Owners of gated homes, yards and small works need people to come in without keys or a guard. They need a hooded outdoor access keypad: a wired code lock on a wall or post that works a gate operator or a door strike. Visitors use it in rain, in gloves and in the dark, and some will hit it, lean on it or try to pry it off. Stored codes must survive a power cut.

One installer fits it and needs both hands free for the wiring. Once it is closed, nothing that releases it from the wall may be reachable without the owner's key. The fixing pattern, cable and supply already exist on site.

| Need | Target or limit |
|---|---|
| Volume | 20,000 a year |
| Size over everything that projects | at most 115 wide, 165 high, 90 mm from the wall |
| Mass | at most 1.4 kg |
| Keys | ten digits and two commands, centres at least 15 mm apart |
| Key feel | contact after 1.5 to 2.5 mm, at 1 to 2 N |
| Abuse | 100 N on any key; 200 N down at the middle of the hood's front edge; 100 N up from a hand under the hood |
| Fixing | four M6 bolts on a 70 mm square; one 9 mm cable at its centre |
| Supply | 12 to 24 V AC or DC, at most 150 mA (the operator's accessory output) |
| Outputs | one of 4 A and one of 0.8 A, at 24 V |
| Night use | every key can be found without a street lamp |
| Weather | -30 to +65 °C; splashing water to IPX4 |
| Factory cost | at most US$45 |

---

**1. What the brief comes down to**

Three load cases size the structure. At 1.2 kg the unit weighs 12 N, so a 200 N push on the hood puts 212 N down on whatever hangs it. A 100 N thumb must not crush the contacts. A hand under the hood must not push out whatever is there. Water will get past moving keys, so I plan where it goes as well as how to stop it.

**2. A body that hangs over its own fixings**

The bolts lie on a 70 mm square. If they ran through the body, they would cross the area the electronics need and leave their heads open to a spanner. Instead a flat backplate goes on the wall first, and the body hangs on it and hides the bolts.

- The backplate is 97.5 x 135 x 2 mm S355, with 7 mm bolt holes and a 22 mm cable hole.
- A bar in the body drops behind two hooks with the foot held 3° out. The foot then swings home and a cam lock underneath holds it.
- The body's skirt closes round the backplate with 0.4 mm of play at each side and 0.7 mm above and below. The hooks have 1.8 mm of square nose, so the closed body cannot be lifted off.
- Open, the body hangs on a 150 mm lanyard, which leaves the installer's hands free.

**3. Boards stacked, keys in three columns**

Putting the control board below the keys takes 72.5 + 79.5 = 152 mm before any hood, lock or end walls. Only 13 mm of the allowed 165 would be left for those. I stack the board behind the keys, and the 90 mm depth limit permits it. About 26 mm remains behind the board for terminals and cable.

With the screws and studs kept beside the keys, four columns of three would add one 17.5 mm pitch to the 101.6 mm width. That makes 119 mm, over the limit, and they would fit 115 mm only with the pitch cut to about 16 mm. Visitors wear gloves, so I keep 17.5 mm and stand the keys three wide and four high.

**4. Keys that move, and a stop that spares the contacts**

A printed film keypad is cheaper, but it moves a fraction of a millimetre and the brief wants at least 1.5. I use cast zinc keys over a silicone mat with twelve domes.

- Each key is guided over 8.7 mm with 0.15 mm of play a side at rest.
- The dome is preloaded by 0.3 mm so the key does not rattle. Its carbon pill touches the gold contacts after 2.0 mm.
- At 2.2 mm four feet on the key land on the flat of the mat. They total about 36 mm², so 100 N gives 100 / 36 = 2.8 MPa, and the pill takes only a small part of the push.
- A 1.5 mm steel backer carries the push through four screws to the key frame, then through the faceplate's studs to the housing.

**5. Where the water goes**

Foam behind the faceplate seals the recess. Water that passes a key stays in front of the mat, inside an unbroken bead. Grooves in the frame lead it to three spouts, each above a drain about 5 mm across in the housing. A smaller weep hole near the wall lets condensation out. The domes breathe through channels that open only at the top, on the dry side.

**6. One lamp for twelve keys**

Lit keys need clear legends and light led behind each, which the cost aim discourages, and they would give up solid metal. One bulb in the hollow hood shines down through a clear pane. The hood reaches about 16 mm beyond the faceplate. The key dishes are shallow from top to bottom, so their rims shade them less.

The supply limit sets the bulb. A 0.7 W filament bulb would take 58 mA at 12 V. With every output on in the cold, the unit would then draw an estimated 149 mA on DC, and as true rms 265 mA on 12 V AC and 165 mA on 24 V AC. I therefore fit an LED bulb of 0.24 W, or 20 mA, in the same kind of wedge holder, which makes 149 - 58 + 20 = 111 mA on DC. It is lit all round, because the pane lies beside it and not ahead of it.

**7. Housing metal and the hanging load**

Zinc would cast well, but the outer walls alone are about 100 cm³ (440 x 60 x 3.8 mm). Zinc adds 3.9 g/cm³, or 0.39 kg, and takes the unit to about 1.6 kg. Aluminium A380 keeps it at 1.2 kg.

The hood's front edge is 65 mm in front of the hanger bar, and the foot bears 122 mm below it. The push therefore pulls the bar outward with 200 x 65 / 122 = 107 N, or about 110 N with the unit's weight. Each screw sits 7.5 mm outside its hook. At the notches the bar is 6 x 2.5 mm:

- down: 106 x 7.5 / 15 = 53 MPa
- outward: 55 x 7.5 / 6.25 = 66 MPa

The sum is 119 MPa. The standard sets no minimum yield for DX51D, and an assumed 140 MPa would leave a margin of only 140 / 119 = 1.2, while the squeezed rear gasket pushes outward too. A bent bar would let the hood sag away from its gasket, though the lanyard would still catch the body. The bar is therefore S355, zinc plated after stamping: 355 / 119 = 3.0 before the gasket's push, which still needs a test.

**8. Processes at 20,000 a year**

- **Housing:** cold-chamber die casting, then drilling, tapping and powder coat. It needs draft, even walls and one slide for the lock hole, weep hole and drains.
- **Keys and key frame:** hot-chamber zinc, plated. Cores thin the heavy places. A laser marks the keys dark on their plating once they are in the frame, so all twelve are one part.
- **Faceplate, backplate, backer, hanger, cam:** compound dies, so all are flat.
- **Hook bracket and catch:** progressive dies, then spot welds to the backplate before coating.
- **Gaskets and insulator:** steel-rule dies, with webs of 3 mm or more.
- **Mat:** compression moulded over bought carbon pills.
- **Lamp window and indicator lenses:** injection-moulded polycarbonate.
- **Boards:** two-layer FR4, joined by a seven-pin header.

**9. Bought parts**

These include the cam lock with its nut and stop washer, LED bulb and holder, standoffs, weld studs, lanyard, earth lugs and relays rated 5 A and 1 A. Apart from the cam's M5, all the screws are the same M3 x 10, twelve in number.

**10. Order of assembly**

1. Weld the studs to the faceplate, bed the two lenses and lay on the face gasket.
2. Lay the key frame face down. Load keys, mat, key board, insulator and backer, and drive four screws. Turn the module over and laser mark the keys.
3. Bed the lamp window in the housing, screw it down, and fit holder and bulb.
4. Seat the faceplate from the front. Put the key module over its studs from behind and tighten the standoffs as nuts.
5. Fit the lock, nut, stop washer, cam and screw.
6. Plug on and screw down the control board, and connect lamp and earth.
7. Screw on the hanger bar with earth lug and lanyard, then test every key and output.
8. Weld the brackets to the backplate, coat it and stick on both gaskets. Hang the body and lock it.

**11. Check against the brief**

| Target | Verdict |
|---|---|
| Volume | met: every process chosen suits 20,000 a year |
| Size | met: 101.6 x 146 x 77.7 mm, with lock head and wall gasket |
| Mass | met: 1.2 kg; leads and sealant may add a little |
| Keys | number and spacing met: twelve at 17.5 mm, to be marked 1 to 9, then star, 0 and hash, though the model's keys are still plain; how well the marks read by the lamp needs a test |
| Key travel | met: contact at 2.0 mm, stop at 2.2 mm |
| Key force | to be tested; estimated 1.4 to 1.6 N |
| Abuse loads | to be tested; feet and hanger are worked above. Blows and prying at the skirt have no figure yet: the cam, catch and spot welds must be worked out for a pry at the foot, then tested |
| Fixing | met: 70 mm pattern, 22 mm cable hole |
| Supply | DC to be tested: estimated 111 mA with every output on in the cold. AC missed at 12 V if read as true rms: in the same state an estimated 265 x 111 / 149 = 197 mA, though 165 x 111 / 149 = 123 mA at 24 V. Even with no lamp, 12 V AC would draw about 265 x (149 - 58) / 149 = 162 mA, so before release the relays must also hold on a reduced coil current. Logic and relays take 149 - 58 = 91 mA on DC and may take only 150 x 149 / 265 - 20 = 64 mA; the hold current that gives this, and the short pull-in on full current, have to be worked out and tested |
| Outputs | to be tested; the relays are rated 5 A and 1 A |
| Codes kept without power | to be tested; they are held in EEPROM |
| Night use | to be tested; the bottom row gets least light, and both the LED bulb's light on the keys and its loss at 12 V DC are still to be measured |
| Both hands free for wiring | met: the open body hangs on its lanyard |
| Release only by key | met: the closed body covers the bolts, and the lock holds its foot |
| Temperature, IPX4 | to be tested |
| Cost | not costed; parts, finishing and assembly have yet to be priced against the US$45; served by the single lamp, stamped flat parts, bought lock and common screw |

The model does not yet have two changes needed before release: its keys are still unmarked, and its relays are still held on full coil current.

Trade-offs I accept:

- The faceplate bows by an estimated 0.25 mm under the hood, or 0.4 mm at worst. That cuts the gasket's squeeze there from 35% to about 22%, or 15% at worst. Whether this still keeps splashes out stays open: if the IPX4 test finds a leak, the plate needs studs nearer its top edge.
- The lamp will need replacing in time, though an LED less often than a filament bulb.
- There is no tamper switch. There is no drip groove either, because it would be an undercut in the die.
- The key header is mated blind, and a driver has little room at the cam screw.
- The mat's mould holds the pills at their true size, with no allowance.

design.py (build123d, millimetres) builds the pieces and their assembly, and ends with product, the parts list, where each made piece names the folder of its shop programs. Its other words: bodies: what moves as one, the first standing still; joins: how the copies of a body hold; joints: a tree, each at 0 in the pose drawn; lifts_off: kept on by its weight, or free to be pulled out; stops: copies that meet at the end of a range; cables: drawn only; order: each copy with the way it comes from, and how far; show: about six seconds of the product at work; stands: false if it is held, hung or bolted down; mounted: what a wall, door or bench holds; bends: pressed aside as the other moves; yearly: how many are made in a year; spec: the ratings, loads, sizes and flows of such a product; turn: leaves its place by turning.

FILE: design.py
"""Hooded outdoor access keypad. Pieces are drawn with x to the right, y up and z out from the wall."""
from functools import cache
from math import cos, radians, sin, tan

from build123d import *


# Housing
WIDTH, HEIGHT, WALL, CORNER = 101.6, 139.7, 3, 11
FOOT_DEPTH, LEAN = 63.5, 5.8  # depth at the foot and lean of the front
SIDE_DRAFT, END_DRAFT, RECESS_DRAFT, HOOD_DRAFT = 1.2, 3.7, 2.5, 6  # the roof's slope
REAR, SKIRT_T, SIDE_WALL, END_WALL, ROOM_DRAFT = 4.7, 1.5, 4, 5, 2  # a skirt closes round the backplate, and a ledge within it bears on the gasket
BROW_Y, BROW_R, EDGE_R, LIP_R = 61.5, 9, 2.5, 1
NOTCH_W, NOTCH_FRONT, RIB_W = 30, 70.5, 6  # lamp opening under the hood
WEEP_D, WEEP_Z, DRAIN_D = 4, 8, 5.8

# Faceplate
FACE, PLATE_T, PLATE_W, PLATE_LOW, PLATE_HIGH = 60, 1.2, 87.5, -61.5, 42.5
PLATE_R_LOW, PLATE_R_HIGH, PLATE_PLAY = 6.5, 2, 0.25
SEAL_T, SEAL_GAP = 2, 1.3  # face gasket, free and squeezed
PLATE_BACK = FACE - PLATE_T
FLOOR = PLATE_BACK - SEAL_GAP
FLOOR_BACK = FLOOR - WALL

# The two cross-grooved domes on the faceplate are the indicators' lenses: red and green on the left, yellow on the right
LENSES, LENS_D, LENS_H = [(x, 32) for x in (-34.5, 34.5)], 4.2, 1.5
LENS_FLANGE_D, PIPE_D, PIPE_GAP = 7, 3.4, 1.8

# Keys, placed about the middle of the key field
KEYS_Y, PITCH, OPENING = -13.5, 17.5, 14.2
KEYS = [((column - 1) * PITCH, (1.5 - row) * PITCH) for row in range(4) for column in range(3)]
KEY_W, KEY_H, KEY_DRAFT, DISH_R, DISH_LONG_R, COLLAR_W, STEP_W = 11, 11.7, 1.8, 30, 70, 13.8, 12.5
STEP, COLLAR_TOP = FACE + 0.4, FACE + 1.2
TRAVEL, OVERTRAVEL, FLANGE_W, FLANGE_T, POCKET_W, KEY_PLAY = 2, 0.2, 14, 1, 15.4, 0.15
CORE_D, CORE_L, CORE_PITCH, FEET_GAP = 3.2, 9.5, 4.6, 6
STROKE = TRAVEL + OVERTRAVEL

# Key module
FRAME_W, FRAME_H, FRAME_T, LUG_D, EAR_W, EAR_T = 55, 72.5, 5, 6.5, 8, 3
LUG_X, LUG_Y = 30.5, 15
LUGS = [(x, y) for x in (-LUG_X, LUG_X) for y in (-LUG_Y, LUG_Y)]
STUDS = [(x, y) for x in (-36.5, 36.5) for y in (-26, 30)]
COLUMNS = [x for x, _ in KEYS[:3]]
SPOUT_W, SPOUT_D, SPOUT_Y, SPOUT_Z = 6.5, 3.6, -48.5, 50.9
MAT_T, BEAD_H, MAT_GAP = 1, 0.5, 1.2
DOME_H, PRELOAD, PILL_D, PILL_T = 5, 0.3, 4, 0.5
PILL_Z = TRAVEL + PRELOAD
BOARD_T, FILM_T, BACKER_T, TAB_W, TAB_X = 1.6, 0.25, 1.5, 10.5, 35.5
KEY_SEAT = FLOOR - FRAME_T
CONTACTS = KEY_SEAT - FLANGE_T - DOME_H + PRELOAD
BACKER = CONTACTS - BOARD_T - FILM_T - BACKER_T

# Control board, its parts toward the wall
STANDOFF_L, CONTROL_W, CONTROL_LOW, CONTROL_HIGH = 18, 83, -31, 48.5
CONTROL = FLOOR_BACK - EAR_T - STANDOFF_L
HEADER_AT, LAMP_PLUG_AT = (30.5, 0), (-36, 10)
KEY_LINES, PIN_PITCH = ["ROW1", "ROW2", "COL1", "COL2", "COL3", "ROW3", "ROW4"], 2.54
PINS = GridLocations(0, PIN_PITCH, 1, len(KEY_LINES)).locations

# Downlight
LAMP_Y, HOLDER_D, HOLDER_L, WINDOW_T, PANE_T, SEALANT = 52, 8, 5, 2, 3.6, 0.5
LAMP_SEAT = FLOOR_BACK - WINDOW_T
WINDOW_SCREWS = [(x, LAMP_Y) for x in (-15.5, 15.5)]

# Lock; the standard cam lock hole is 19 with 16 across the flats
LOCK_Y, LOCK_Z, BOSS_D, HEAD_D, HEAD_H = -70.3, 27.5, 25, 24, 5.5
BARREL_D, BARREL_FLATS, BARREL_L, PLUG_D, DRIVE = 19, 16, 13, 13, 7
STOP_T, CAM_T, HOOK_R, HOOK_W, END_PLAY, LOCK_TURN = 1.5, 2, 14, 5, 0.1, 180
CAM_H = BARREL_L + END_PLAY + STOP_T
LOCK = Location((0, LOCK_Y, LOCK_Z), (-90 - ROOM_DRAFT, 0, 0))  # square to the housing's inner floor, on which its nut bears
SEAT_T = (END_WALL - HEIGHT / 2 - LOCK_Y) * cos(radians(ROOM_DRAFT)) + (LOCK_Z - REAR) * sin(radians(ROOM_DRAFT))

# Backplate, its brackets and the hanger
BACK_OUTLINE = (97.5, 135, 9)
BACK_T, GASKET_T, WALL_GASKET_T = 2, 4, 1.5
BOLT_PITCH, BOLT_D, BOLT_HEAD_D, BOLT_GRIP_D, CABLE_D, CABLE_GRIP_D = 70, 7, 13, 5.5, 22, 8
HANGER_X, HANGER_Y, HANGER_Z, HANGER_W, HANGER_T, VEE_W, VEE_H = 34, 58, 12.5, 11, 2.5, 10, 2.5
HOOK_X, HOOK_H, NOSE_H, TAB_Z, SWING = 26.5, 12, 3, 16.5, 3
BRACKET_T, BEND_R, PILOT_D, CATCH_L, CATCH_H, CATCH_LOW, EYE_H = 2, 2, 4, 24, 16, 5, 4
BEND_REACH, TAB_ROOT = BEND_R + BRACKET_T / 2, BACK_T + BRACKET_T + BEND_R
HOOK_Y, BAR = HANGER_Y - HANGER_W / 2 + VEE_H, HANGER_Z - HANGER_T
TIE_Y, TIE_Z = HOOK_Y - HOOK_H + 4.5, TAB_Z - 4.5
CATCH = (LOCK * Pos(0, HOOK_R, CAM_H + CAM_T / 2)).position
EARTH_T, TOOTHED_T, LUG_L, LUG_BARREL_D = 0.8, 0.4, 11, 3.2
EARTH_AT = (STUDS[1][0], STUDS[1][1] + KEYS_Y)

# The housing's M3 holes
TAPPED = [(x, HANGER_Y, HANGER_Z) for x in (-HANGER_X, HANGER_X)] + [(x, y, FLOOR_BACK) for x, y in WINDOW_SCREWS]
TAP_DEPTH, DRILL_DEPTH = 9.5, 11.5

MID = HEAD_H - LOCK_Y + 0.35  # the housing's middle above the lock's face
ON_BASE = (Align.CENTER, Align.CENTER, Align.MIN)


def slope(degrees):
    return tan(radians(degrees))


def field(points):
    """Points of the key field, in the housing's coordinates."""
    return [(x, y + KEYS_Y) for x, y in points]


def hood_y(z):
    """Height of the hood's underside."""
    return PLATE_HIGH + PLATE_PLAY + (z - FLOOR) * slope(HOOD_DRAFT)


def pin(d, length, draft):
    """A core pin or boss along z, d across at its root."""
    return Solid.make_cone(d / 2, d / 2 - length * slope(draft), length)


def drafted_box(half, low, high, z0, drafts, radii):
    """A round-cornered box from z0 to beyond the hood, whose sides, foot and roof lean in by their drafts."""
    with BuildPart() as box:
        for z in (z0, 80):
            side, foot, roof = ((z - z0) * slope(a) for a in drafts)
            with BuildSketch(Plane.XY.offset(z)):
                Polygon((side - half, low + foot), (half - side, low + foot), (half - side, high - roof), (side - half, high - roof), align=None)
        loft(ruled=True)
        for k, radius in enumerate(radii):
            corners = box.edges().filter_by(lambda e: e.bounding_box().size.Z > 10).sort_by(Axis.Y)
            fillet(corners[-2:] if k else corners[:2], radius)
    return box.part


def side_profile():
    """The leaning front and the rounded brow, in y and z."""
    foot = -HEIGHT / 2 + FOOT_DEPTH * slope(END_DRAFT)
    low, brow = (FOOT_DEPTH + (y - foot) * slope(LEAN) for y in (-80, BROW_Y))
    with BuildSketch() as profile:
        Polygon((-80, -5), (BROW_Y + 20, -5), (BROW_Y + 20, brow - 16), (BROW_Y, brow), (-80, low), align=None)
        fillet(profile.vertices().sort_by(Axis.Y)[-1], BROW_R)
    return profile.sketch


@cache
def housing_room():
    """All that the die's core forms: the room, the hollow hood, the key window, the lamp notch and the backplate's rebate."""
    with BuildPart() as room:
        with BuildSketch(Plane.YZ):
            add(offset(side_profile(), -WALL, mode=Mode.PRIVATE))
            Polygon((-90, FLOOR_BACK), (hood_y(FLOOR_BACK) + WALL, FLOOR_BACK), (hood_y(80) + WALL, 80), (-90, 80), align=None, mode=Mode.SUBTRACT)
        extrude(amount=WIDTH, both=True)
        add(drafted_box(WIDTH / 2 - SIDE_WALL, END_WALL - HEIGHT / 2, HEIGHT / 2 - END_WALL, REAR, (SIDE_DRAFT, ROOM_DRAFT, ROOM_DRAFT), [CORNER - SIDE_WALL] * 2), mode=Mode.INTERSECT)
        fillet(room.edges().filter_by(lambda e: e.bounding_box().min.Z > FLOOR_BACK - 1), 1)
        # ribs for the hanger's screws
        with BuildSketch(Plane.XY.offset(HANGER_Z)):
            with Locations(*[(x, HANGER_Y + 5) for x in (-HANGER_X, HANGER_X)]):
                SlotCenterToCenter(10, RIB_W, rotation=90)
        extrude(amount=70, taper=-0.6, mode=Mode.SUBTRACT)
        fillet(room.edges(Select.LAST).filter_by(lambda e: e.length > 50 and e.center().Y > HANGER_Y + 1.5), 0.8)
        # the rebate that takes the backplate and its gasket
        with BuildSketch():
            RectangleRounded(WIDTH - 2 * SKIRT_T, HEIGHT - 2 * SKIRT_T, CORNER - SKIRT_T)
        extrude(amount=REAR, taper=4)
        fillet(room.edges().filter_by_position(Axis.Z, REAR - 0.01, REAR + 0.01), 0.5)
        # window for the key module
        with BuildSketch(Plane.XY.offset(FLOOR_BACK)):
            with Locations((0, KEYS_Y)):
                RectangleRounded(FRAME_W + 2, FRAME_H + 2, 3)
                with GridLocations(0, 2 * LUG_Y, 1, 2):
                    SlotCenterToCenter(2 * LUG_X, LUG_D + 2)
        extrude(amount=WALL, taper=5)
        # the lamp notch, and over its edges two ribs that back the pane and take the window's screws
        add(lamp_notch(0, FLOOR_BACK - 1, WALL + 1, -3))
        with BuildSketch(Plane.XY.offset(FLOOR_BACK)):
            with Locations(*[(x, y - 4) for x, y in WINDOW_SCREWS]):
                SlotCenterToCenter(8, RIB_W, rotation=90)
        ribs = extrude(amount=20, taper=-1.2, mode=Mode.PRIVATE)
        add(ribs - lamp_notch(0, FLOOR_BACK, PANE_T + 0.1, 2), mode=Mode.SUBTRACT)
    return room.part


def lamp_notch(play, z0, thick, draft):
    """A wedge on the plane of the hood's underside, whose top falls by its draft: the notch, or with play the pane that fills it."""
    with BuildPart() as wedge:
        for z in (z0, NOTCH_FRONT - play):
            top = hood_y(z0) + thick - (z - z0) * slope(draft)
            with BuildSketch(Plane.XY.offset(z)):
                with Locations((0, (hood_y(z) + top) / 2)):
                    Rectangle(NOTCH_W - 2 * play - 2 * (z - FLOOR_BACK) * slope(3), top - hood_y(z))
        loft(ruled=True)
    return wedge.part


@cache
def housing_casting():
    with BuildPart() as housing:
        with BuildSketch(Plane.YZ):
            add(side_profile())
        extrude(amount=WIDTH, both=True)
        add(drafted_box(WIDTH / 2, -HEIGHT / 2, HEIGHT / 2, 0, (SIDE_DRAFT, END_DRAFT, END_DRAFT), [CORNER] * 2), mode=Mode.INTERSECT)
        walls = housing.faces().filter_by(lambda f: f.bounding_box().min.Z < FLOOR)
        fillet(walls.edges().filter_by(lambda e: e.bounding_box().min.Z > FLOOR), EDGE_R)
        # the recess for the faceplate, deepest under the hood
        add(drafted_box(PLATE_W / 2 + PLATE_PLAY, PLATE_LOW - PLATE_PLAY, hood_y(FLOOR), FLOOR, (-RECESS_DRAFT, -RECESS_DRAFT, -HOOD_DRAFT),
                        (PLATE_R_LOW + PLATE_PLAY, PLATE_R_HIGH + PLATE_PLAY)), mode=Mode.SUBTRACT)
        fillet(housing.faces().filter_by(lambda f: f.inner_wires())[0].inner_wires()[0].edges(), LIP_R)
        fillet(housing.edges().filter_by_position(Axis.Z, FLOOR - 0.01, FLOOR + 0.01), 0.5)
        with Locations(LOCK):
            add(pin(BOSS_D, SIDE_WALL, -40))
        fillet(housing.faces().filter_by(lambda f: f.inner_wires()).sort_by(Axis.Y)[0].inner_wires()[0].edges(), 2.5)
        add(housing_room(), mode=Mode.SUBTRACT)
        with BuildSketch(Plane(LOCK).offset(SEAT_T + 0.1)):  # double-D hole
            Circle(BARREL_D / 2 + 0.15)
            Rectangle(BARREL_FLATS + 0.3, 2 * BARREL_D, mode=Mode.INTERSECT)
        extrude(amount=-SEAT_T - 0.2, taper=-3.5, mode=Mode.SUBTRACT)
        # a weep hole at the lowest point, and a drain under each of the key frame's spouts
        for x, z, d in [(0, WEEP_Z, WEEP_D), *[(x, SPOUT_Z, DRAIN_D) for x in COLUMNS]]:
            with Locations(Location((x, -HEIGHT / 2, z), (-90, 0, 0))):
                add(pin(d, 8, 4), mode=Mode.SUBTRACT)
        # pads that set the face gasket's squeeze, and holes for the studs and light pipes
        with Locations(*[(x, y, FLOOR) for x, y in field(STUDS)]):
            add(pin(7.8, SEAL_GAP, 10))
        with Locations(*[(x, y, FLOOR_BACK) for x, y in field(STUDS) + LENSES]):
            add(pin(4.6, WALL + SEAL_GAP, -5), mode=Mode.SUBTRACT)
    return housing.part


def make_housing():
    with BuildPart() as housing:
        add(housing_casting())
        with Locations(*TAPPED):  # M3
            Cylinder(1.5, TAP_DEPTH, align=ON_BASE, mode=Mode.SUBTRACT)
            Cylinder(1.25, DRILL_DEPTH, align=ON_BASE, mode=Mode.SUBTRACT)
    return housing.part


def face_outline():
    with BuildSketch() as outline:
        with Locations((0, (PLATE_LOW + PLATE_HIGH) / 2)):
            Rectangle(PLATE_W, PLATE_HIGH - PLATE_LOW)
        fillet(outline.vertices().group_by(Axis.Y)[0], PLATE_R_LOW)
        fillet(outline.vertices().group_by(Axis.Y)[-1], PLATE_R_HIGH)
        with Locations(*field(KEYS)):
            RectangleRounded(OPENING, OPENING, 0.6, mode=Mode.SUBTRACT)
    return outline.sketch


def make_faceplate():
    with BuildPart() as plate:
        extrude(face_outline(), PLATE_T)
        with Locations(*LENSES):
            Hole(LENS_D / 2 + 0.1)
    return plate.part


def make_face_gasket():
    with BuildPart() as gasket:
        extrude(face_outline(), SEAL_T)
        with Locations(*LENSES):
            Hole(LENS_FLANGE_D / 2 + 0.75)
        with Locations(*field(STUDS)):
            Hole(4)
    return gasket.part


def make_indicator_lens():
    """A domed head whose crossed grooves spread the light, on a light pipe that reaches down to its LED."""
    with BuildPart() as lens:
        add(pin(LENS_D, PLATE_T + LENS_H, 1))
        fillet(lens.edges().sort_by(Axis.Z)[-1], 1.1)
        for angle in (0, 90):
            with BuildSketch(Plane.XY.offset(PLATE_T + LENS_H)):
                Rectangle(2.6, 0.9, rotation=angle)
            extrude(amount=-0.7, taper=22, mode=Mode.SUBTRACT)
        with Locations(Rot(180, 0, 0)):  # the flange is trapped between faceplate and housing
            add(pin(LENS_FLANGE_D, SEAL_GAP - 0.1, 3))
            add(pin(PIPE_D, PLATE_BACK - CONTROL - PIPE_GAP, 0.7))
        fillet(lens.faces().filter_by(Plane.XY).sort_by(Axis.Z)[1].inner_wires()[0].edges(), 0.4)
    return lens.part


def make_key():
    with BuildPart() as key:
        with BuildSketch():
            RectangleRounded(KEY_W, KEY_W, 1.1)
        extrude(amount=KEY_H, taper=KEY_DRAFT)
        centre = KEY_H - 0.9 + DISH_LONG_R
        with BuildSketch(Plane.XZ):
            with Locations((0, centre + DISH_LONG_R - DISH_R)):
                Circle(DISH_R)
        revolve(axis=Axis((0, 0, centre), (1, 0, 0)), mode=Mode.SUBTRACT)
        fillet(key.faces().sort_by(Axis.Z)[-1].edges(), 0.5)
        with BuildSketch(Plane.XY.offset(-FLANGE_T)):
            RectangleRounded(FLANGE_W, FLANGE_W, 1.5)
        extrude(amount=FLANGE_T, taper=2)
        # four feet end the stroke: they land round the dome, where the mat lies flat on board and backer
        with BuildSketch(Plane.XY.offset(-FLANGE_T)):
            RectangleRounded(FLANGE_W, FLANGE_W, 1.5)
            Circle(FLANGE_W / 2 - 0.3, mode=Mode.SUBTRACT)
            for angle in (0, 90):
                Rectangle(2 * FLANGE_W, FEET_GAP, rotation=angle, mode=Mode.SUBTRACT)
        extrude(amount=STROKE + PRELOAD + MAT_T - DOME_H, taper=3)
        # four cores leave a cross of metal over the dome's plunger
        with Locations((0, 0, -FLANGE_T)), GridLocations(CORE_PITCH, CORE_PITCH, 2, 2):
            add(pin(CORE_D, CORE_L, 2.5), mode=Mode.SUBTRACT)
        fillet(key.faces().filter_by(Plane.XY).group_by(Axis.Z)[-1].edges(), 0.8)
    return key.part


@cache
def key_frame_room():
    """What the die's core forms behind one key: the pocket for its flange and its guide."""
    with BuildPart() as room:
        with BuildSketch(Plane.XY.offset(CONTACTS + MAT_GAP)):
            RectangleRounded(POCKET_W, POCKET_W, 1.5)
        extrude(amount=KEY_SEAT - CONTACTS - MAT_GAP, taper=2.5)
        fillet(room.edges().group_by(Axis.Z)[-1], 0.4)
        with BuildSketch(Plane.XY.offset(KEY_SEAT)):
            RectangleRounded(KEY_W + 2 * KEY_PLAY, KEY_W + 2 * KEY_PLAY, 1.1)
        extrude(amount=COLLAR_TOP - KEY_SEAT, taper=KEY_DRAFT)
    return room.part


def spout_bores():
    """From each column's lowest pocket down to the housing's drains."""
    return [Location((x, SPOUT_Y, SPOUT_Z), (-90, 0, 0)) * pin(SPOUT_D, KEYS[-1][1] - FLANGE_W / 2 - SPOUT_Y, 1.2) for x in COLUMNS]


@cache
def key_frame_casting():
    """The die parts on the ears' front faces."""
    with BuildPart() as collar:
        with Locations((0, 0, FLOOR - 0.5)):
            Box(POCKET_W, POCKET_W, 1)
        with BuildSketch(Plane.XY.offset(FLOOR)):
            RectangleRounded(COLLAR_W, COLLAR_W, 0.8)
        extrude(amount=STEP - FLOOR, taper=1.5)
        fillet(collar.faces().filter_by(Plane.XY).sort_by(Axis.Z)[1].inner_wires()[0].edges() + collar.edges().group_by(Axis.Z)[-1], 0.3)
        with BuildSketch(Plane.XY.offset(STEP)):
            RectangleRounded(STEP_W, STEP_W, 0.8)
        extrude(amount=COLLAR_TOP - STEP, taper=3)
        fillet(collar.edges().group_by(Axis.Z)[-1], 0.3)
    with BuildPart() as frame:  # behind the collars
        parting = Plane.XY.offset(FLOOR_BACK)
        with BuildSketch(parting) as outline:
            Rectangle(FRAME_W, FRAME_H)
            with GridLocations(0, 2 * LUG_Y, 1, 2):
                SlotCenterToCenter(2 * LUG_X, LUG_D)
            fillet(outline.vertices().filter_by(lambda v: abs(v.X) == FRAME_W / 2), 1.5)
        extrude(amount=WALL, taper=2)
        with BuildSketch(parting) as rear:
            add(outline.sketch)
            with Locations(*[(x, SPOUT_Y) for x in COLUMNS]):
                Rectangle(SPOUT_W, -SPOUT_Y, align=(Align.CENTER, Align.MIN))
            fillet(rear.vertices().filter_by(lambda v: v.Y < 0.1 - FRAME_H / 2 and abs(v.X) < PITCH + SPOUT_W), 1)
        extrude(amount=CONTACTS + MAT_GAP - FLOOR_BACK, taper=2)
        with Locations(*[Location((x, y, CONTACTS + MAT_GAP), (180, 0, 0)) for x, y in LUGS]):
            add(pin(LUG_D - 0.5, MAT_GAP, 5))  # these meet the board and set the squeeze of the mat's bead
        with BuildSketch(parting):
            with Locations(*[(0, y) for _, y in STUDS[:2]]):
                SlotCenterToCenter(2 * STUDS[-1][0], EAR_W)
        extrude(amount=-EAR_T, taper=2)
        with Locations(*KEYS):
            add(collar.part)
            add(key_frame_room(), mode=Mode.SUBTRACT)
        with Locations(*[(x, y, FLOOR_BACK - EAR_T) for x, y in STUDS]):
            add(pin(4, EAR_T, 3), mode=Mode.SUBTRACT)
        with Locations(*[(x, y, CONTACTS) for x, y in LUGS]):
            add(pin(2.3, FLOOR - CONTACTS, 2), mode=Mode.SUBTRACT)
        with BuildSketch(Plane.XY.offset(FLOOR)), GridLocations(PITCH, PITCH, 2, 3):  # cores in the heavy places between four guides
            Circle(1.8)
        cores = extrude(amount=-WALL, taper=4, mode=Mode.PRIVATE)
        add([core.fillet(0.8, core.edges().group_by(Axis.Z)[0]) for core in cores.solids()], mode=Mode.SUBTRACT)
        # grooves lead water down each column of pockets, inside the mat's bead, and the spouts lead it out of the housing
        with BuildSketch(Plane.XZ):
            with Locations(*[(x, CONTACTS + MAT_GAP) for x in COLUMNS]):
                Trapezoid(6, 2.5, 75, align=(Align.CENTER, Align.MIN))
        extrude(amount=KEYS[0][1], both=True, mode=Mode.SUBTRACT)
        add(spout_bores(), mode=Mode.SUBTRACT)
    return frame.part


def make_key_frame():
    with BuildPart() as frame:
        add(key_frame_casting())
        with Locations(*[(x, y, FLOOR) for x, y in LUGS]):
            Hole(1.5)  # M3
    return frame.part

def make_key_mat():
    with BuildPart() as dome:
        with BuildSketch(Plane.XZ):
            Polygon((0, PILL_Z + PILL_T), (2.9, PILL_Z + PILL_T), (3, 3.1), (3.8, 3.1), (6.3, 0.5), (6.3, 0), (7, 0), (7, MAT_T),
                    (6.55, MAT_T), (4.3, 3.35), (4.25, DOME_H), (0, DOME_H), align=None)
        revolve()
    with BuildPart() as mat:
        add(key_plate(MAT_T, notched=True, hole=LUG_D - 0.3))
        with Locations(*KEYS):
            Hole(6.7)
            add(dome.part)
        with BuildSketch(Plane.XY.offset(MAT_T)):  # an unbroken bead seals against the frame's border
            RectangleRounded(FRAME_W - 1.5, FRAME_H - 1.5, 2.5)
            RectangleRounded(FRAME_W - 3.5, FRAME_H - 3.5, 1.5, mode=Mode.SUBTRACT)
        extrude(amount=BEAD_H)
        with BuildSketch():  # air channels let the domes breathe, and open only at the top, in the dry room
            with Locations(*[(x, KEYS[-1][1]) for x in COLUMNS]):
                Rectangle(1.5, FRAME_H, align=(Align.CENTER, Align.MIN))
        extrude(amount=0.4, mode=Mode.SUBTRACT)
    return mat.part


def make_carbon_pill():
    with BuildPart() as pill:
        Cylinder(PILL_D / 2, PILL_T, align=ON_BASE)
    return pill.part

def key_plate(thickness, notched, hole=3.5):
    """Outline shared by the mat and the plates behind it; a notch between the screw tabs clears the header."""
    with BuildPart() as plate:
        with BuildSketch() as outline:
            Rectangle(FRAME_W, FRAME_H)
            Rectangle(2 * TAB_X, 2 * LUG_Y + TAB_W)
            if notched:
                with GridLocations(2 * TAB_X, 0, 2, 1):
                    Rectangle(2 * TAB_X - FRAME_W, 2 * LUG_Y - TAB_W, mode=Mode.SUBTRACT)
            fillet(outline.vertices(), 1.5)
        extrude(amount=thickness)
        with Locations(*LUGS):
            Hole(hole / 2)
    return plate.part


def make_key_board():
    with BuildPart() as board:
        add(key_plate(BOARD_T, notched=False))
        with Locations(HEADER_AT), Locations(*PINS):
            Hole(0.5)
    return board.part


def make_insulator():
    return key_plate(FILM_T, notched=True)


def make_key_backer():
    return key_plate(BACKER_T, notched=True)


def make_control_board():
    with BuildPart() as board:
        with BuildSketch():
            with Locations((0, (CONTROL_LOW + CONTROL_HIGH) / 2)):
                RectangleRounded(CONTROL_W, CONTROL_HIGH - CONTROL_LOW, 2)
        extrude(amount=BOARD_T)
        with Locations(*STUDS):
            Hole(1.85)
        with Locations(HEADER_AT), Locations(*PINS):
            Hole(0.5)
    return board.part


def make_lamp_window():
    """A wedge-shaped pane on a rear wall that is screwed to the housing and takes the lamp holder."""
    with BuildPart() as window:
        with BuildSketch(Plane.XY.offset(FLOOR_BACK)):
            with Locations((0, LAMP_Y - 3)):
                RectangleRounded(NOTCH_W + 11, 20, 2)
        extrude(amount=-WINDOW_T, taper=2)
        add(lamp_notch(SEALANT, FLOOR_BACK, PANE_T, 2))
        with Locations((0, LAMP_Y, FLOOR_BACK)):
            Hole(HOLDER_D / 2)
        with Locations(*[(x, y, FLOOR_BACK) for x, y in WINDOW_SCREWS]):
            Hole(1.7)
    return window.part


def make_hanger():  # V notches in either edge steer it onto the hooks
    with BuildPart() as hanger:
        with BuildSketch() as outline:
            RectangleRounded(2 * HANGER_X + HANGER_W, HANGER_W, 4)
            for side in (0, 180):
                with Locations(Rot(0, 0, side)), Locations(*[(x, -HANGER_W / 2) for x in (-HOOK_X, HOOK_X)]):
                    Trapezoid(VEE_W, VEE_H, 40, align=(Align.CENTER, Align.MIN), mode=Mode.SUBTRACT)
            fillet(outline.vertices().filter_by(lambda v: abs(v.X) < HANGER_X), 1.2)
            with GridLocations(2 * HANGER_X, 0, 2, 1):
                Circle(1.7, mode=Mode.SUBTRACT)
        extrude(amount=HANGER_T)
    return hanger.part


def make_backplate():
    with BuildPart() as plate:
        with BuildSketch():
            RectangleRounded(*BACK_OUTLINE)
            Circle(CABLE_D / 2, mode=Mode.SUBTRACT)
            with GridLocations(BOLT_PITCH, BOLT_PITCH, 2, 2):  # M6 bolts round a 2 inch square pedestal
                Circle(BOLT_D / 2, mode=Mode.SUBTRACT)
        extrude(amount=BACK_T)
    return plate.part


def hook_bracket_layout():
    """The hanger drops behind the hooks' chamfered noses; their holes take the lanyard and a tie for the field cable."""
    low, top = HOOK_Y - HOOK_H, HOOK_Y + NOSE_H
    with BuildSketch() as base:
        with Locations((0, HOOK_Y - HOOK_H / 2)):
            Rectangle(2 * (HOOK_X - BEND_REACH), HOOK_H)
            Circle(PILOT_D / 2, mode=Mode.SUBTRACT)
    with BuildSketch() as hook:
        Polygon((TAB_ROOT, low), (TAB_Z, low), (TAB_Z, top), (HANGER_Z + 2, top), (HANGER_Z, top - 1.2), (HANGER_Z, HOOK_Y), (TAB_ROOT, HOOK_Y), align=None)
        fillet(hook.vertices().group_by(Axis.X)[-1], 1)
        with Locations((TIE_Z, TIE_Y)):
            Circle(PILOT_D / 2, mode=Mode.SUBTRACT)
    return base.sketch, [(-HOOK_X, -1, hook.sketch), (HOOK_X, 1, hook.sketch)]


def catch_layout():
    """The cam's finger passes through the eye, which runs on through the bend, so that the finger has room however hard the body is pressed home."""
    low = CATCH.Y - CATCH_LOW
    with BuildSketch() as base:
        with Locations((BEND_REACH, low)):
            Rectangle(CATCH_L, CATCH_H, align=Align.MIN)
        fillet(base.vertices().group_by(Axis.X)[-1], 2)
        with Locations((BEND_REACH, CATCH.Y)):
            RectangleRounded(4, EYE_H, 1, mode=Mode.SUBTRACT)
        with Locations((BEND_REACH + CATCH_L / 2, low + CATCH_H / 2)):
            Circle(PILOT_D / 2, mode=Mode.SUBTRACT)
    with BuildSketch() as eye:
        with Locations((TAB_ROOT, low)):
            Rectangle(TAB_Z - TAB_ROOT, CATCH_H, align=Align.MIN)
        fillet(eye.vertices().group_by(Axis.X)[-1], 1)
        with Locations((CATCH.Z + 0.05, CATCH.Y)):
            RectangleRounded(CATCH.Z, EYE_H, 0.75, align=(Align.MAX, Align.CENTER), mode=Mode.SUBTRACT)
    return base.sketch, [(0, -1, eye.sketch)]


def bracket(base, tabs):
    """A base that is spot welded to the backplate, with tabs bent up from it; each has the x of its middle plane, the way it lay in the flat, and its profile in z and y."""
    with BuildPart() as part:
        with BuildSketch(Plane.XY.offset(BACK_T)):
            add(base)
        extrude(amount=BRACKET_T)
        for x, way, profile in tabs:
            with BuildSketch(Plane.YZ.offset(x - way * BEND_REACH)):
                for root in profile.edges().group_by(Axis.X)[0]:
                    with Locations((root.center().Y, BACK_T + BRACKET_T / 2)):
                        Rectangle(root.length, BRACKET_T)
            revolve(axis=Axis((x - way * BEND_REACH, 0, TAB_ROOT), (0, -way, 0)), revolution_arc=90)
            with BuildSketch(Plane((x, 0, 0), x_dir=(0, 0, 1), z_dir=(-1, 0, 0))):
                add(profile)
            extrude(amount=BRACKET_T / 2, both=True)
    return part.part


def make_hook_bracket():
    return bracket(*hook_bracket_layout())


def make_catch():
    return bracket(*catch_layout())


def make_rear_gasket():  # seals the housing's ledge and holds the field cable off the steel's edge
    brackets = [piece.bounding_box() for piece in (make_hook_bracket(), make_catch())]
    with BuildPart() as gasket:
        with BuildSketch():
            RectangleRounded(*BACK_OUTLINE)
            Circle(CABLE_GRIP_D / 2, mode=Mode.SUBTRACT)
            with GridLocations(BOLT_PITCH, BOLT_PITCH, 2, 2):
                Circle(BOLT_HEAD_D / 2, mode=Mode.SUBTRACT)
            for box in brackets:
                with Locations((box.center().X, box.center().Y)):
                    RectangleRounded(box.size.X + 1, box.size.Y + 1, 1, mode=Mode.SUBTRACT)
        extrude(amount=GASKET_T)
    return gasket.part


def make_wall_gasket():  # hugs the site's bolts and cable, and holds the skirt off the wall
    with BuildPart() as gasket:
        with BuildSketch():
            RectangleRounded(*BACK_OUTLINE)
            Circle(CABLE_GRIP_D / 2, mode=Mode.SUBTRACT)
            with GridLocations(BOLT_PITCH, BOLT_PITCH, 2, 2):
                Circle(BOLT_GRIP_D / 2, mode=Mode.SUBTRACT)
        extrude(amount=WALL_GASKET_T)
    return gasket.part


def polar(r, degrees):
    return r * cos(radians(degrees)), r * sin(radians(degrees))


def make_cam():  # the finger's tip is tapered and draws the body onto its gasket
    outer = HOOK_R + HOOK_W
    with BuildPart() as cam:
        with BuildSketch() as outline:
            with BuildLine():
                RadiusArc(polar(outer, 52), polar(outer, 150), -outer)
                Polyline(polar(outer, 150), polar(6, 200), polar(6, 130), polar(HOOK_R, 108))
                RadiusArc(polar(HOOK_R, 108), polar(HOOK_R, 80), HOOK_R)
                Polyline(polar(HOOK_R, 80), polar(HOOK_R + 2, 52), polar(outer, 52))
            make_face()
            Circle(8.5)
            fillet(outline.vertices().filter_by(lambda v: v.X < -1 or v.Y > 9), 1)
            RectangleRounded(DRIVE + 0.1, DRIVE + 0.1, 1, mode=Mode.SUBTRACT)
        extrude(amount=CAM_T)
    return cam.part


# Bought parts
def sector(inner, outer, z, height, start, arc):
    with BuildPart() as part:
        with BuildSketch(Plane.XZ.rotated((0, 0, start))):
            with Locations((inner, z)):
                Rectangle(outer - inner, height, align=Align.MIN)
        revolve(revolution_arc=arc)
    return part.part


def make_lock_body():
    with BuildPart() as body:
        with BuildSketch(Plane.XZ) as head:
            Polygon((0, 0), (0, -HEAD_H), (9.2, -HEAD_H), (HEAD_D / 2, -1.5), (HEAD_D / 2, 0), align=None)
            fillet(head.vertices().filter_by(lambda v: v.X > 1 and v.Y < -0.5), 3.2)
        revolve()
        with BuildSketch():
            Circle(BARREL_D / 2)
            Rectangle(BARREL_FLATS, 2 * BARREL_D, mode=Mode.INTERSECT)
        extrude(amount=BARREL_L)
        add(sector(7.2, 9, BARREL_L, STOP_T - 0.2, 75, 30))
        with Locations(Location((0, 0, -HEAD_H), (180, 0, 0))):
            CounterBoreHole(PLUG_D / 2 + 0.05, PLUG_D / 2 + 1.05, 1.5)
    return body.part


def make_lock_plug():
    with BuildPart() as plug:
        with BuildSketch(Plane.XY.offset(-HEAD_H)):
            Circle(PLUG_D / 2 + 1)
        extrude(amount=1.5)
        with BuildSketch(Plane.XY.offset(-HEAD_H)):
            Circle(PLUG_D / 2)
        extrude(amount=HEAD_H + BARREL_L + END_PLAY)
        with BuildSketch(Plane.XY.offset(BARREL_L + END_PLAY)):
            RectangleRounded(DRIVE, DRIVE, 1)
        extrude(amount=STOP_T + CAM_T - 0.2)
        with Locations((0, 0, CAM_H + CAM_T)):
            Hole(2.5, 9.5)  # M5
        with Locations((0, 0, -HEAD_H)):
            Box(2, 8, 11, align=ON_BASE, mode=Mode.SUBTRACT)  # keyway
    return plug.part


def make_stop_washer():
    with BuildPart() as washer:
        Cylinder(7, STOP_T, align=ON_BASE)
        add(sector(6, 9, 0, STOP_T, 105, 330 - LOCK_TURN))
        with BuildSketch():
            RectangleRounded(DRIVE + 0.1, DRIVE + 0.1, 1)
        extrude(amount=STOP_T, mode=Mode.SUBTRACT)
    return washer.part


def make_hexagon(flats, length, bore):
    with BuildPart() as part:
        with BuildSketch():
            RegularPolygon(flats / 2, 6, major_radius=False)
            Circle(bore / 2, mode=Mode.SUBTRACT)
        extrude(amount=length)
    return part.part


def make_turned(*steps):
    """A stack of cylinders, each (diameter, from z, to z)."""
    with BuildPart() as part:
        for d, z0, z1 in steps:
            with Locations((0, 0, z0)):
                Cylinder(d / 2, z1 - z0, align=ON_BASE)
    return part.part


def make_screw(d, length, head_d, head_h):
    """ISO 7045 pan head with a cross recess."""
    with BuildPart() as screw:
        add(make_turned((d, -length, 0), (head_d, 0, head_h)))
        fillet(screw.edges().sort_by(Axis.Z)[-1], 0.6 * head_h)
        for angle in (0, 90):
            with BuildSketch(Plane.XZ.rotated((0, 0, angle))):
                Polygon((-0.55 * d, head_h), (-0.15 * d, 0.2 * head_h), (0.15 * d, 0.2 * head_h), (0.55 * d, head_h), align=None)
            extrude(amount=0.12 * d, both=True, mode=Mode.SUBTRACT)
    return screw.part


def make_bulb():
    with BuildPart() as bulb:
        add(make_turned((4.6, -6, 0), (5, 0, 14)))
        fillet(bulb.edges().sort_by(Axis.Z)[-1], 2.25)
    return bulb.part


def make_lamp_holder():
    neck = HOLDER_D / 2 + 0.1
    with BuildPart() as holder:
        with BuildSketch(Plane.XZ):
            Polygon((0, -8), (5.5, -8), (5.5, 0), (neck, 0), (neck, WINDOW_T), (neck + 0.5, WINDOW_T), (neck - 0.5, HOLDER_L), (0, HOLDER_L), align=None)
        revolve()
        with Locations((0, 0, HOLDER_L)):
            Hole(2.2, 6)
    return holder.part


def make_connector(height, socket):
    """A 2.54 pin header or its socket, with solder tails under z = 0."""
    with BuildPart() as strip:
        Box(2.5, PIN_PITCH * len(PINS), height, align=ON_BASE)
        with Locations(*PINS):
            with Locations((0, 0, -3)):
                Box(0.64, 0.64, 3 if socket else height + 9, align=ON_BASE)
            if socket:
                with Locations((0, 0, height - 6.5)):
                    Box(0.64, 0.64, 6.5, align=ON_BASE, mode=Mode.SUBTRACT)
    return strip.part


def make_ring(outer, thickness, tail=0):
    """An M3 washer, or with a tail a crimp lug."""
    with BuildPart() as ring:
        Cylinder(outer / 2, thickness, align=ON_BASE)
        if tail:
            Box(3, tail, thickness, align=(Align.CENTER, Align.MAX, Align.MIN))
            with Locations(Location((0, -tail, LUG_BARREL_D / 2), (-90, 0, 0))):
                Cylinder(LUG_BARREL_D / 2, 5, align=ON_BASE)
        Hole(1.6)
    return ring.part


ON_WALL = Location((0, 0, MID), (90, 0, 0))


def front(x, y, z):
    """The place of a piece whose z points out from the wall."""
    return ON_WALL * Pos(x, y, z)


def back(x, y, z):
    """The place of a piece whose z points toward the wall."""
    return front(x, y, z) * Rot(0, 180, 0)


def on_lock(z):
    return ON_WALL * LOCK * Pos(0, 0, z)


if __name__ == "__main__":
    key, pill, lens = make_key(), make_carbon_pill(), make_indicator_lens()
    screw, lug = make_screw(3, 10, 5.6, 2.4), make_ring(6, EARTH_T, tail=LUG_L)
    stud, standoff = make_turned((4.5, 0, 0.8), (3, 0, 12)), make_hexagon(5.5, STANDOFF_L, 3)
    unlocked = Rot(0, 0, LOCK_TURN)  # as the body is hung on; half a turn of the lock hooks the cam through the catch
    assembly = Compound(children=[
        front(0, 0, 0) * make_backplate(),  # Backplate-1
        front(0, 0, 0) * make_hook_bracket(),  # Hook bracket-1
        front(0, 0, 0) * make_catch(),  # Catch-1
        front(0, 0, BACK_T) * make_rear_gasket(),  # Rear gasket-1
        back(0, 0, 0) * make_wall_gasket(),  # Wall gasket-1
        front(0, 0, 0) * make_housing(),  # Housing-1
        front(0, 0, PLATE_BACK) * make_faceplate(),  # Faceplate-1
        front(0, 0, PLATE_BACK - SEAL_T) * make_face_gasket(),  # Face gasket-1
        *[front(x, y, PLATE_BACK) * lens for x, y in LENSES],  # Indicator lens
        *[back(x, y, PLATE_BACK) * stud for x, y in field(STUDS)],  # Weld stud
        front(0, KEYS_Y, 0) * make_key_frame(),  # Key frame-1
        *[front(x, y, KEY_SEAT) * key for x, y in field(KEYS)],  # Key
        front(0, KEYS_Y, CONTACTS) * make_key_mat(),  # Key mat-1
        *[front(x, y, CONTACTS + PILL_Z) * pill for x, y in field(KEYS)],  # Carbon pill
        back(0, KEYS_Y, CONTACTS) * make_key_board(),  # Key board-1
        back(-HEADER_AT[0], KEYS_Y, CONTACTS - BOARD_T) * make_connector(2.5, socket=False),  # Key header-1
        front(0, KEYS_Y, BACKER + BACKER_T) * make_insulator(),  # Insulator-1
        front(0, KEYS_Y, BACKER) * make_key_backer(),  # Key backer-1
        *[back(x, y, BACKER) * screw for x, y in field(LUGS)],  # Screw
        *[front(x, y, CONTROL) * standoff for x, y in field(STUDS)],  # Standoff
        back(0, KEYS_Y, CONTROL) * make_control_board(),  # Control board-1
        front(-HEADER_AT[0], KEYS_Y, CONTROL) * make_connector(8.5, socket=True),  # Key socket-1
        back(*EARTH_AT, CONTROL - BOARD_T) * lug,  # Earth lug-1
        *[back(x, y, CONTROL - BOARD_T - EARTH_T * ((x, y) == EARTH_AT)) * screw for x, y in field(STUDS)],  # Screw
        front(0, 0, 0) * make_lamp_window(),  # Lamp window-1
        *[back(x, y, LAMP_SEAT) * screw for x, y in WINDOW_SCREWS],  # Screw
        front(0, LAMP_Y, LAMP_SEAT) * make_lamp_holder(),  # Lamp holder-1
        front(0, LAMP_Y, LAMP_SEAT + HOLDER_L) * make_bulb(),  # Bulb-1
        front(0, HANGER_Y, BAR) * make_hanger(),  # Hanger-1
        back(-HANGER_X, HANGER_Y, BAR) * make_ring(6, TOOTHED_T),  # Toothed washer-1
        back(-HANGER_X, HANGER_Y, BAR - TOOTHED_T) * lug,  # Earth lug-2
        back(-HANGER_X, HANGER_Y, BAR - TOOTHED_T - EARTH_T) * screw,  # Screw-11
        back(HANGER_X, HANGER_Y, BAR) * make_ring(6, EARTH_T, tail=LUG_L),  # Lanyard eye-1
        back(HANGER_X, HANGER_Y, BAR - EARTH_T) * screw,  # Screw-12
        on_lock(0) * make_lock_body(),  # Lock body-1
        on_lock(0) * make_lock_plug(),  # Lock plug-1
        on_lock(SEAT_T) * make_hexagon(22, 3, BARREL_D),  # Lock nut-1
        on_lock(CAM_H - STOP_T) * unlocked * make_stop_washer(),  # Stop washer-1
        on_lock(CAM_H) * unlocked * make_cam(),  # Cam-1
        on_lock(CAM_H + CAM_T) * make_screw(5, 8, 9.5, 3.7),  # Cam screw-1
    ])


def copies(name, count=1):
    return [f"{name}-{k + 1}" for k in range(count)]


def spot(x, y, z):
    return list(front(x, y, z).position)


def made(folder, material, finish):
    return {"folder": folder, "material": material, "finish": finish}


def thread(male, d, pitch, z0, z1):
    return [{"male": male, "d": d, "pitch": pitch, "from": [0, 0, z0], "to": [0, 0, z1]}]


OUT, IN, UP, DOWN = [0, -1, 0], [0, 1, 0], [0, 0, 1], [0, 0, -1]
LOCK_UP = [0, sin(radians(ROOM_DRAFT)), cos(radians(ROOM_DRAFT))]
LOCK_DOWN = [-v for v in LOCK_UP]
NUMBERS = range(1, len(KEYS) + 1)
SCREWS = copies("Screw", 12)
PLUG = ["Lock plug-1", "Stop washer-1", "Cam-1", "Cam screw-1"]
CASE = [*[f"{name}-1" for name in ("Housing", "Faceplate", "Face gasket", "Key frame", "Key mat", "Key board", "Key header", "Insulator", "Key backer", "Control board", "Key socket",
                                   "Lamp window", "Lamp holder", "Bulb", "Hanger", "Toothed washer", "Lanyard eye", "Lock body", "Lock nut")],
        *copies("Indicator lens", 2), *copies("Earth lug", 2), *copies("Weld stud", 4), *copies("Standoff", 4), *copies("Carbon pill", 12), *SCREWS]
CAM_LOCK = "wafer cam lock 19 x 13, half turn"
PIVOT = spot(0, HOOK_Y, BAR)


def lead(d, finish, *points, to="case"):
    """A lead through its points, each a place and a way; the last lies on the body named."""
    return {"d": d, "finish": finish, "through": [[to if point is points[-1] else "case", spot(*point[0]), point[1]] for point in points]}


product = {
    "name": "Hooded outdoor access keypad",
    "yearly": 20000,
    "pieces": {
        "Housing": made("housing", "aluminium A380", "#1d1f21 paint"),  # textured powder
        "Faceplate": made("faceplate", "stainless steel 304", "brushed stainless steel"),
        "Face gasket": made("face_gasket", "foam", "black foam"),  # soft closed-cell EPDM sponge
        "Key": made("key", "zinc", "#7f8488 chrome"),
        "Key frame": made("key_frame", "zinc", "dark grey chrome"),
        "Key mat": made("key_mat", "silicone", "grey rubber"),
        "Key board": made("key_board", "FR4", "green plastic"),
        "Insulator": made("insulator", "PET", "white plastic"),
        "Key backer": made("key_backer", "galvanised steel DX51D", "zinc steel"),
        "Control board": made("control_board", "FR4", "green plastic"),  # it is also programmed and conformally coated
        "Lamp window": made("lamp_window", "PC", "clear"),
        "Indicator lens": made("indicator_lens", "PC", "grey clear"),
        "Hanger": made("hanger", "structural steel S355", "zinc steel"),  # zinc plated after stamping
        "Cam": made("cam", "structural steel S355", "zinc steel"),
        "Backplate": made("backplate", "structural steel S355", "black paint"),  # cold-forming S355MC strip, powder over zinc
        "Hook bracket": made("hook_bracket", "structural steel S355", "black paint"),
        "Catch": made("catch", "structural steel S355", "black paint"),
        "Rear gasket": made("rear_gasket", "foam", "black foam"),  # soft closed-cell neoprene sponge
        "Wall gasket": made("wall_gasket", "rubber EPDM", "black rubber"),
        "Screw": {"bought": "ISO7045 M3x10", "material": "stainless steel 304", "finish": "stainless steel"},
        "Cam screw": {"bought": "ISO7045 M5x8", "material": "stainless steel 304", "finish": "stainless steel"},  # with a locking patch
        "Weld stud": {"bought": "weld stud ISO 13918 PT M3x12", "material": "stainless steel 304", "finish": "stainless steel", "threads": thread(True, 3, 0.5, 1, 12)},
        "Standoff": {"bought": "hexagon standoff M3x18, tapped through", "material": "brass C360", "finish": "nickel", "threads": thread(False, 3, 0.5, 0, STANDOFF_L)},
        "Carbon pill": {"bought": "conductive carbon contact pill 4 x 0.5", "material": "silicone", "finish": "black rubber"},
        "Key header": {"bought": "pin header 1 x 7, 2.54 pitch", "finish": "black plastic", "grams": 0.5},
        "Key socket": {"bought": "pin socket 1 x 7, 2.54 pitch", "finish": "black plastic", "grams": 0.6},
        "Lamp holder": {"bought": "push-in T5 wedge lamp holder with leads", "material": "rubber EPDM", "finish": "black rubber"},
        "Bulb": {"bought": "T5 wedge LED bulb 12 V 0.24 W, lit all round", "material": "glass", "finish": "clear", "grams": 0.5},
        "Toothed washer": {"bought": "toothed lock washer DIN 6797 M3", "material": "stainless steel 304", "finish": "stainless steel"},
        "Earth lug": {"bought": "crimp ring terminal M3", "material": "copper", "finish": "tin"},
        "Lanyard eye": {"bought": "M3 eye of a coated stainless wire lanyard, 1.5 x 150, looped at its other end", "material": "stainless steel 304", "finish": "stainless steel"},
        "Lock body": {"bought": CAM_LOCK, "material": "zinc", "finish": "nickel", "threads": thread(True, BARREL_D, 1, 0, BARREL_L)},
        "Lock plug": {"bought": CAM_LOCK, "material": "zinc", "finish": "nickel", "threads": thread(False, 5, 0.8, CAM_H + CAM_T - 0.2, CAM_H + CAM_T - 9.5)},
        "Lock nut": {"bought": "cam lock nut M19x1", "material": "steel DC01", "finish": "zinc steel", "threads": thread(False, BARREL_D, 1, 0, 3)},
        "Stop washer": {"bought": "cam lock stop washer, half turn", "material": "steel DC01", "finish": "zinc steel"},
    },
    "bodies": {"wall": ["Backplate-1", "Hook bracket-1", "Catch-1", "Rear gasket-1", "Wall gasket-1"], "case": CASE, "plug": PLUG, **{f"key {k}": [f"Key-{k}"] for k in NUMBERS}},

    # The gaskets are self-adhesive, the window and lenses are bedded in neutral silicone, and the holder's contacts grip the bulb
    "joins": [["Rear gasket-1", "Backplate-1", "glue"], ["Wall gasket-1", "Backplate-1", "glue"],
              ["Lamp window-1", "Housing-1", "glue"], ["Lamp holder-1", "Lamp window-1", "snap"],
              ["Bulb-1", "Lamp holder-1", "press"], *[[lens, "Faceplate-1", "glue"] for lens in copies("Indicator lens", 2)],
              ["Hook bracket-1", "Backplate-1", "weld"], ["Catch-1", "Backplate-1", "weld"],  # two spot welds each
              ["Key header-1", "Key board-1", "solder"], ["Key socket-1", "Control board-1", "solder"],
              *[[stud, "Faceplate-1", "weld"] for stud in copies("Weld stud", 4)],  # capacitor discharge
              *[["Key mat-1", pill, "overmould"] for pill in copies("Carbon pill", 12)]],
    # Swing is no pin: unlocked, the hanger rocks on the hooks, and lifts off them once the skirt has cleared the backplate's foot.
    # Wafers hold the plug at either end once the service key is out
    "joints": [{"name": "swing", "type": "hinge", "on": "wall", "moves": "case", "at": PIVOT, "axis": [-1, 0, 0], "range": [0, SWING], "lifts_off": True},
               {"name": "lock", "type": "hinge", "on": "case", "moves": "plug", "at": list(on_lock(0).position), "axis": LOCK_DOWN, "range": [0, LOCK_TURN]},
               *[{"name": f"press {k}", "type": "slide", "on": "case", "moves": f"key {k}", "at": spot(x, y, KEY_SEAT), "axis": IN, "range": [0, STROKE]}
                 for k, (x, y) in zip(NUMBERS, field(KEYS))]],
    "stops": [*[{"joint": "lock", "at": at, "between": ["Stop washer-1", "Lock body-1"]} for at in (0, LOCK_TURN)],
              *[{"joint": f"press {k}", "at": at, "between": [f"Key-{k}", stop]} for k in NUMBERS for at, stop in ((0, "Key frame-1"), (STROKE, "Key mat-1"))]],
    "bends": [["Rear gasket-1", "Housing-1"], *[["Key mat-1", key] for key in copies("Key", 12)]],

    # The lamp's pair, the earth lead between its two lugs, and the lanyard that the body hangs on while it is wired
    "cables": [*[lead(1.2, "black rubber", ((side, LAMP_Y, LAMP_SEAT - 8), IN), ((-LAMP_PLUG_AT[0] + side, LAMP_Y - 4, 26), IN), ((-LAMP_PLUG_AT[0] + side, 22, 15), DOWN),
                      ((-LAMP_PLUG_AT[0], LAMP_PLUG_AT[1] + KEYS_Y + side, CONTROL - BOARD_T - 6), OUT)) for side in (-1, 1)],
               lead(2, "green plastic", ((-HANGER_X, HANGER_Y - LUG_L, BAR - TOOTHED_T - LUG_BARREL_D / 2), DOWN), ((EARTH_AT[0], -4, 20), OUT),
                    ((EARTH_AT[0], EARTH_AT[1] - LUG_L, CONTROL - BOARD_T - LUG_BARREL_D / 2), UP)),
               lead(1.5, "black plastic", ((HANGER_X, HANGER_Y - LUG_L, BAR - LUG_BARREL_D / 2), DOWN), ((HOOK_X, -20, 9), [-1, 0, 0]), ((HOOK_X - 8, 20, 10), UP),
                    ((HOOK_X, TIE_Y, TIE_Z), [1, 0, 0]), to="wall")],
    "order": [
        {"group": "base", "steps": [{"put": ["Backplate-1"]}, {"put": ["Hook bracket-1", "Catch-1"], "from": OUT, "travel": 5},
                                    {"put": ["Rear gasket-1"], "from": OUT, "travel": 20}, {"put": ["Wall gasket-1"], "from": IN, "travel": 5}]},
        {"group": "face", "steps": [{"put": ["Faceplate-1"]}, *[{"put": put, "from": IN, "travel": 30} for put in (copies("Weld stud", 4), copies("Indicator lens", 2), ["Face gasket-1"])]]},
        {"group": "mat", "steps": [{"put": copies("Carbon pill", 12)}, {"put": ["Key mat-1"], "from": OUT, "travel": 5}]},  # in the mould
        {"group": "contacts", "steps": [{"put": ["Key board-1"]}, {"put": ["Key header-1"], "from": IN, "travel": 5}]},
        {"group": "control", "steps": [{"put": ["Control board-1"]}, {"put": ["Key socket-1"], "from": OUT, "travel": 5}]},
        {"group": "module", "steps": [{"put": ["Key frame-1"]}, {"put": copies("Key", 12), "from": IN, "travel": 20},
                                      *[{"put": put, "from": IN, "travel": 20} for put in (["@mat"], ["@contacts"], ["Insulator-1"], ["Key backer-1"], SCREWS[:4])]]},
        {"group": "body", "steps": [
            {"put": ["Housing-1"]},
            *[{"put": put, "from": IN, "travel": 75} for put in (["Lamp window-1"], SCREWS[8:10])],
            {"group": "lamp", "steps": [{"put": ["Lamp holder-1"]}, {"put": ["Bulb-1"], "from": OUT, "travel": 10}]},
            {"put": ["@lamp"], "from": IN, "travel": 75},
            {"put": ["@face"], "from": OUT, "travel": 45},
            *[{"put": put, "from": IN, "travel": 70} for put in (["@module"], copies("Standoff", 4))],
            {"put": ["Lock body-1", "Lock plug-1"], "from": LOCK_DOWN, "travel": 25},
            *[{"put": [put], "path": [[lift * v for v in LOCK_UP], [0, 50, 0]]} for put, lift in (("Lock nut-1", 11), ("Stop washer-1", 4), ("Cam-1", 2.5), ("Cam screw-1", 9))],
            *[{"put": put, "from": IN, "travel": 70} for put in (["@control"], ["Earth lug-1"], SCREWS[4:8], ["Hanger-1"], ["Toothed washer-1"], ["Earth lug-2", "Lanyard eye-1"], SCREWS[10:])]]},
        {"put": ["@body"]},
        # On site the body is hung on the base with its foot held out, swung home and locked
        {"put": ["@base"], "turn": {"at": PIVOT, "axis": [1, 0, 0], "angle": SWING}, "path": [[0, 0, -NOSE_H - 0.1], [0, 20, 0]]},
    ],
    "show": [{"move": {"swing": SWING}, "seconds": 0.6}, {"move": {"swing": 0}, "seconds": 0.6}, {"move": {"lock": LOCK_TURN}, "seconds": 1}, {"light": True, "seconds": 0.6},
             *[{"move": {f"press {k}": at}, "seconds": 0.3} for k in (1, 5, 9, 11, 3, 12) for at in (STROKE, 0)]],
    "stands": False,
    "mounted": ["Backplate-1"],
    # The supply is 12 to 24 V, AC or DC
    "spec": {"size": [WIDTH, 76.2 + WALL_GASKET_T, HEIGHT / 2 + MID], "grams": 1200, "volts": 24, "watts": 3.6, "use": "outdoor", "celsius": [-30, 65], "mates": [["Backplate-1", f"holes {BOLT_PITCH}"]],
             "loads": [{"on": "Housing-1", "newtons": 200, "way": DOWN, "at": spot(0, BROW_Y + 4, 68)}, {"on": "Key-5", "newtons": 100, "way": IN},
                       {"on": "Key backer-1", "newtons": 100, "way": IN}, {"on": "Lamp window-1", "newtons": 100, "way": UP, "at": spot(0, hood_y(63), 63)}]},
}
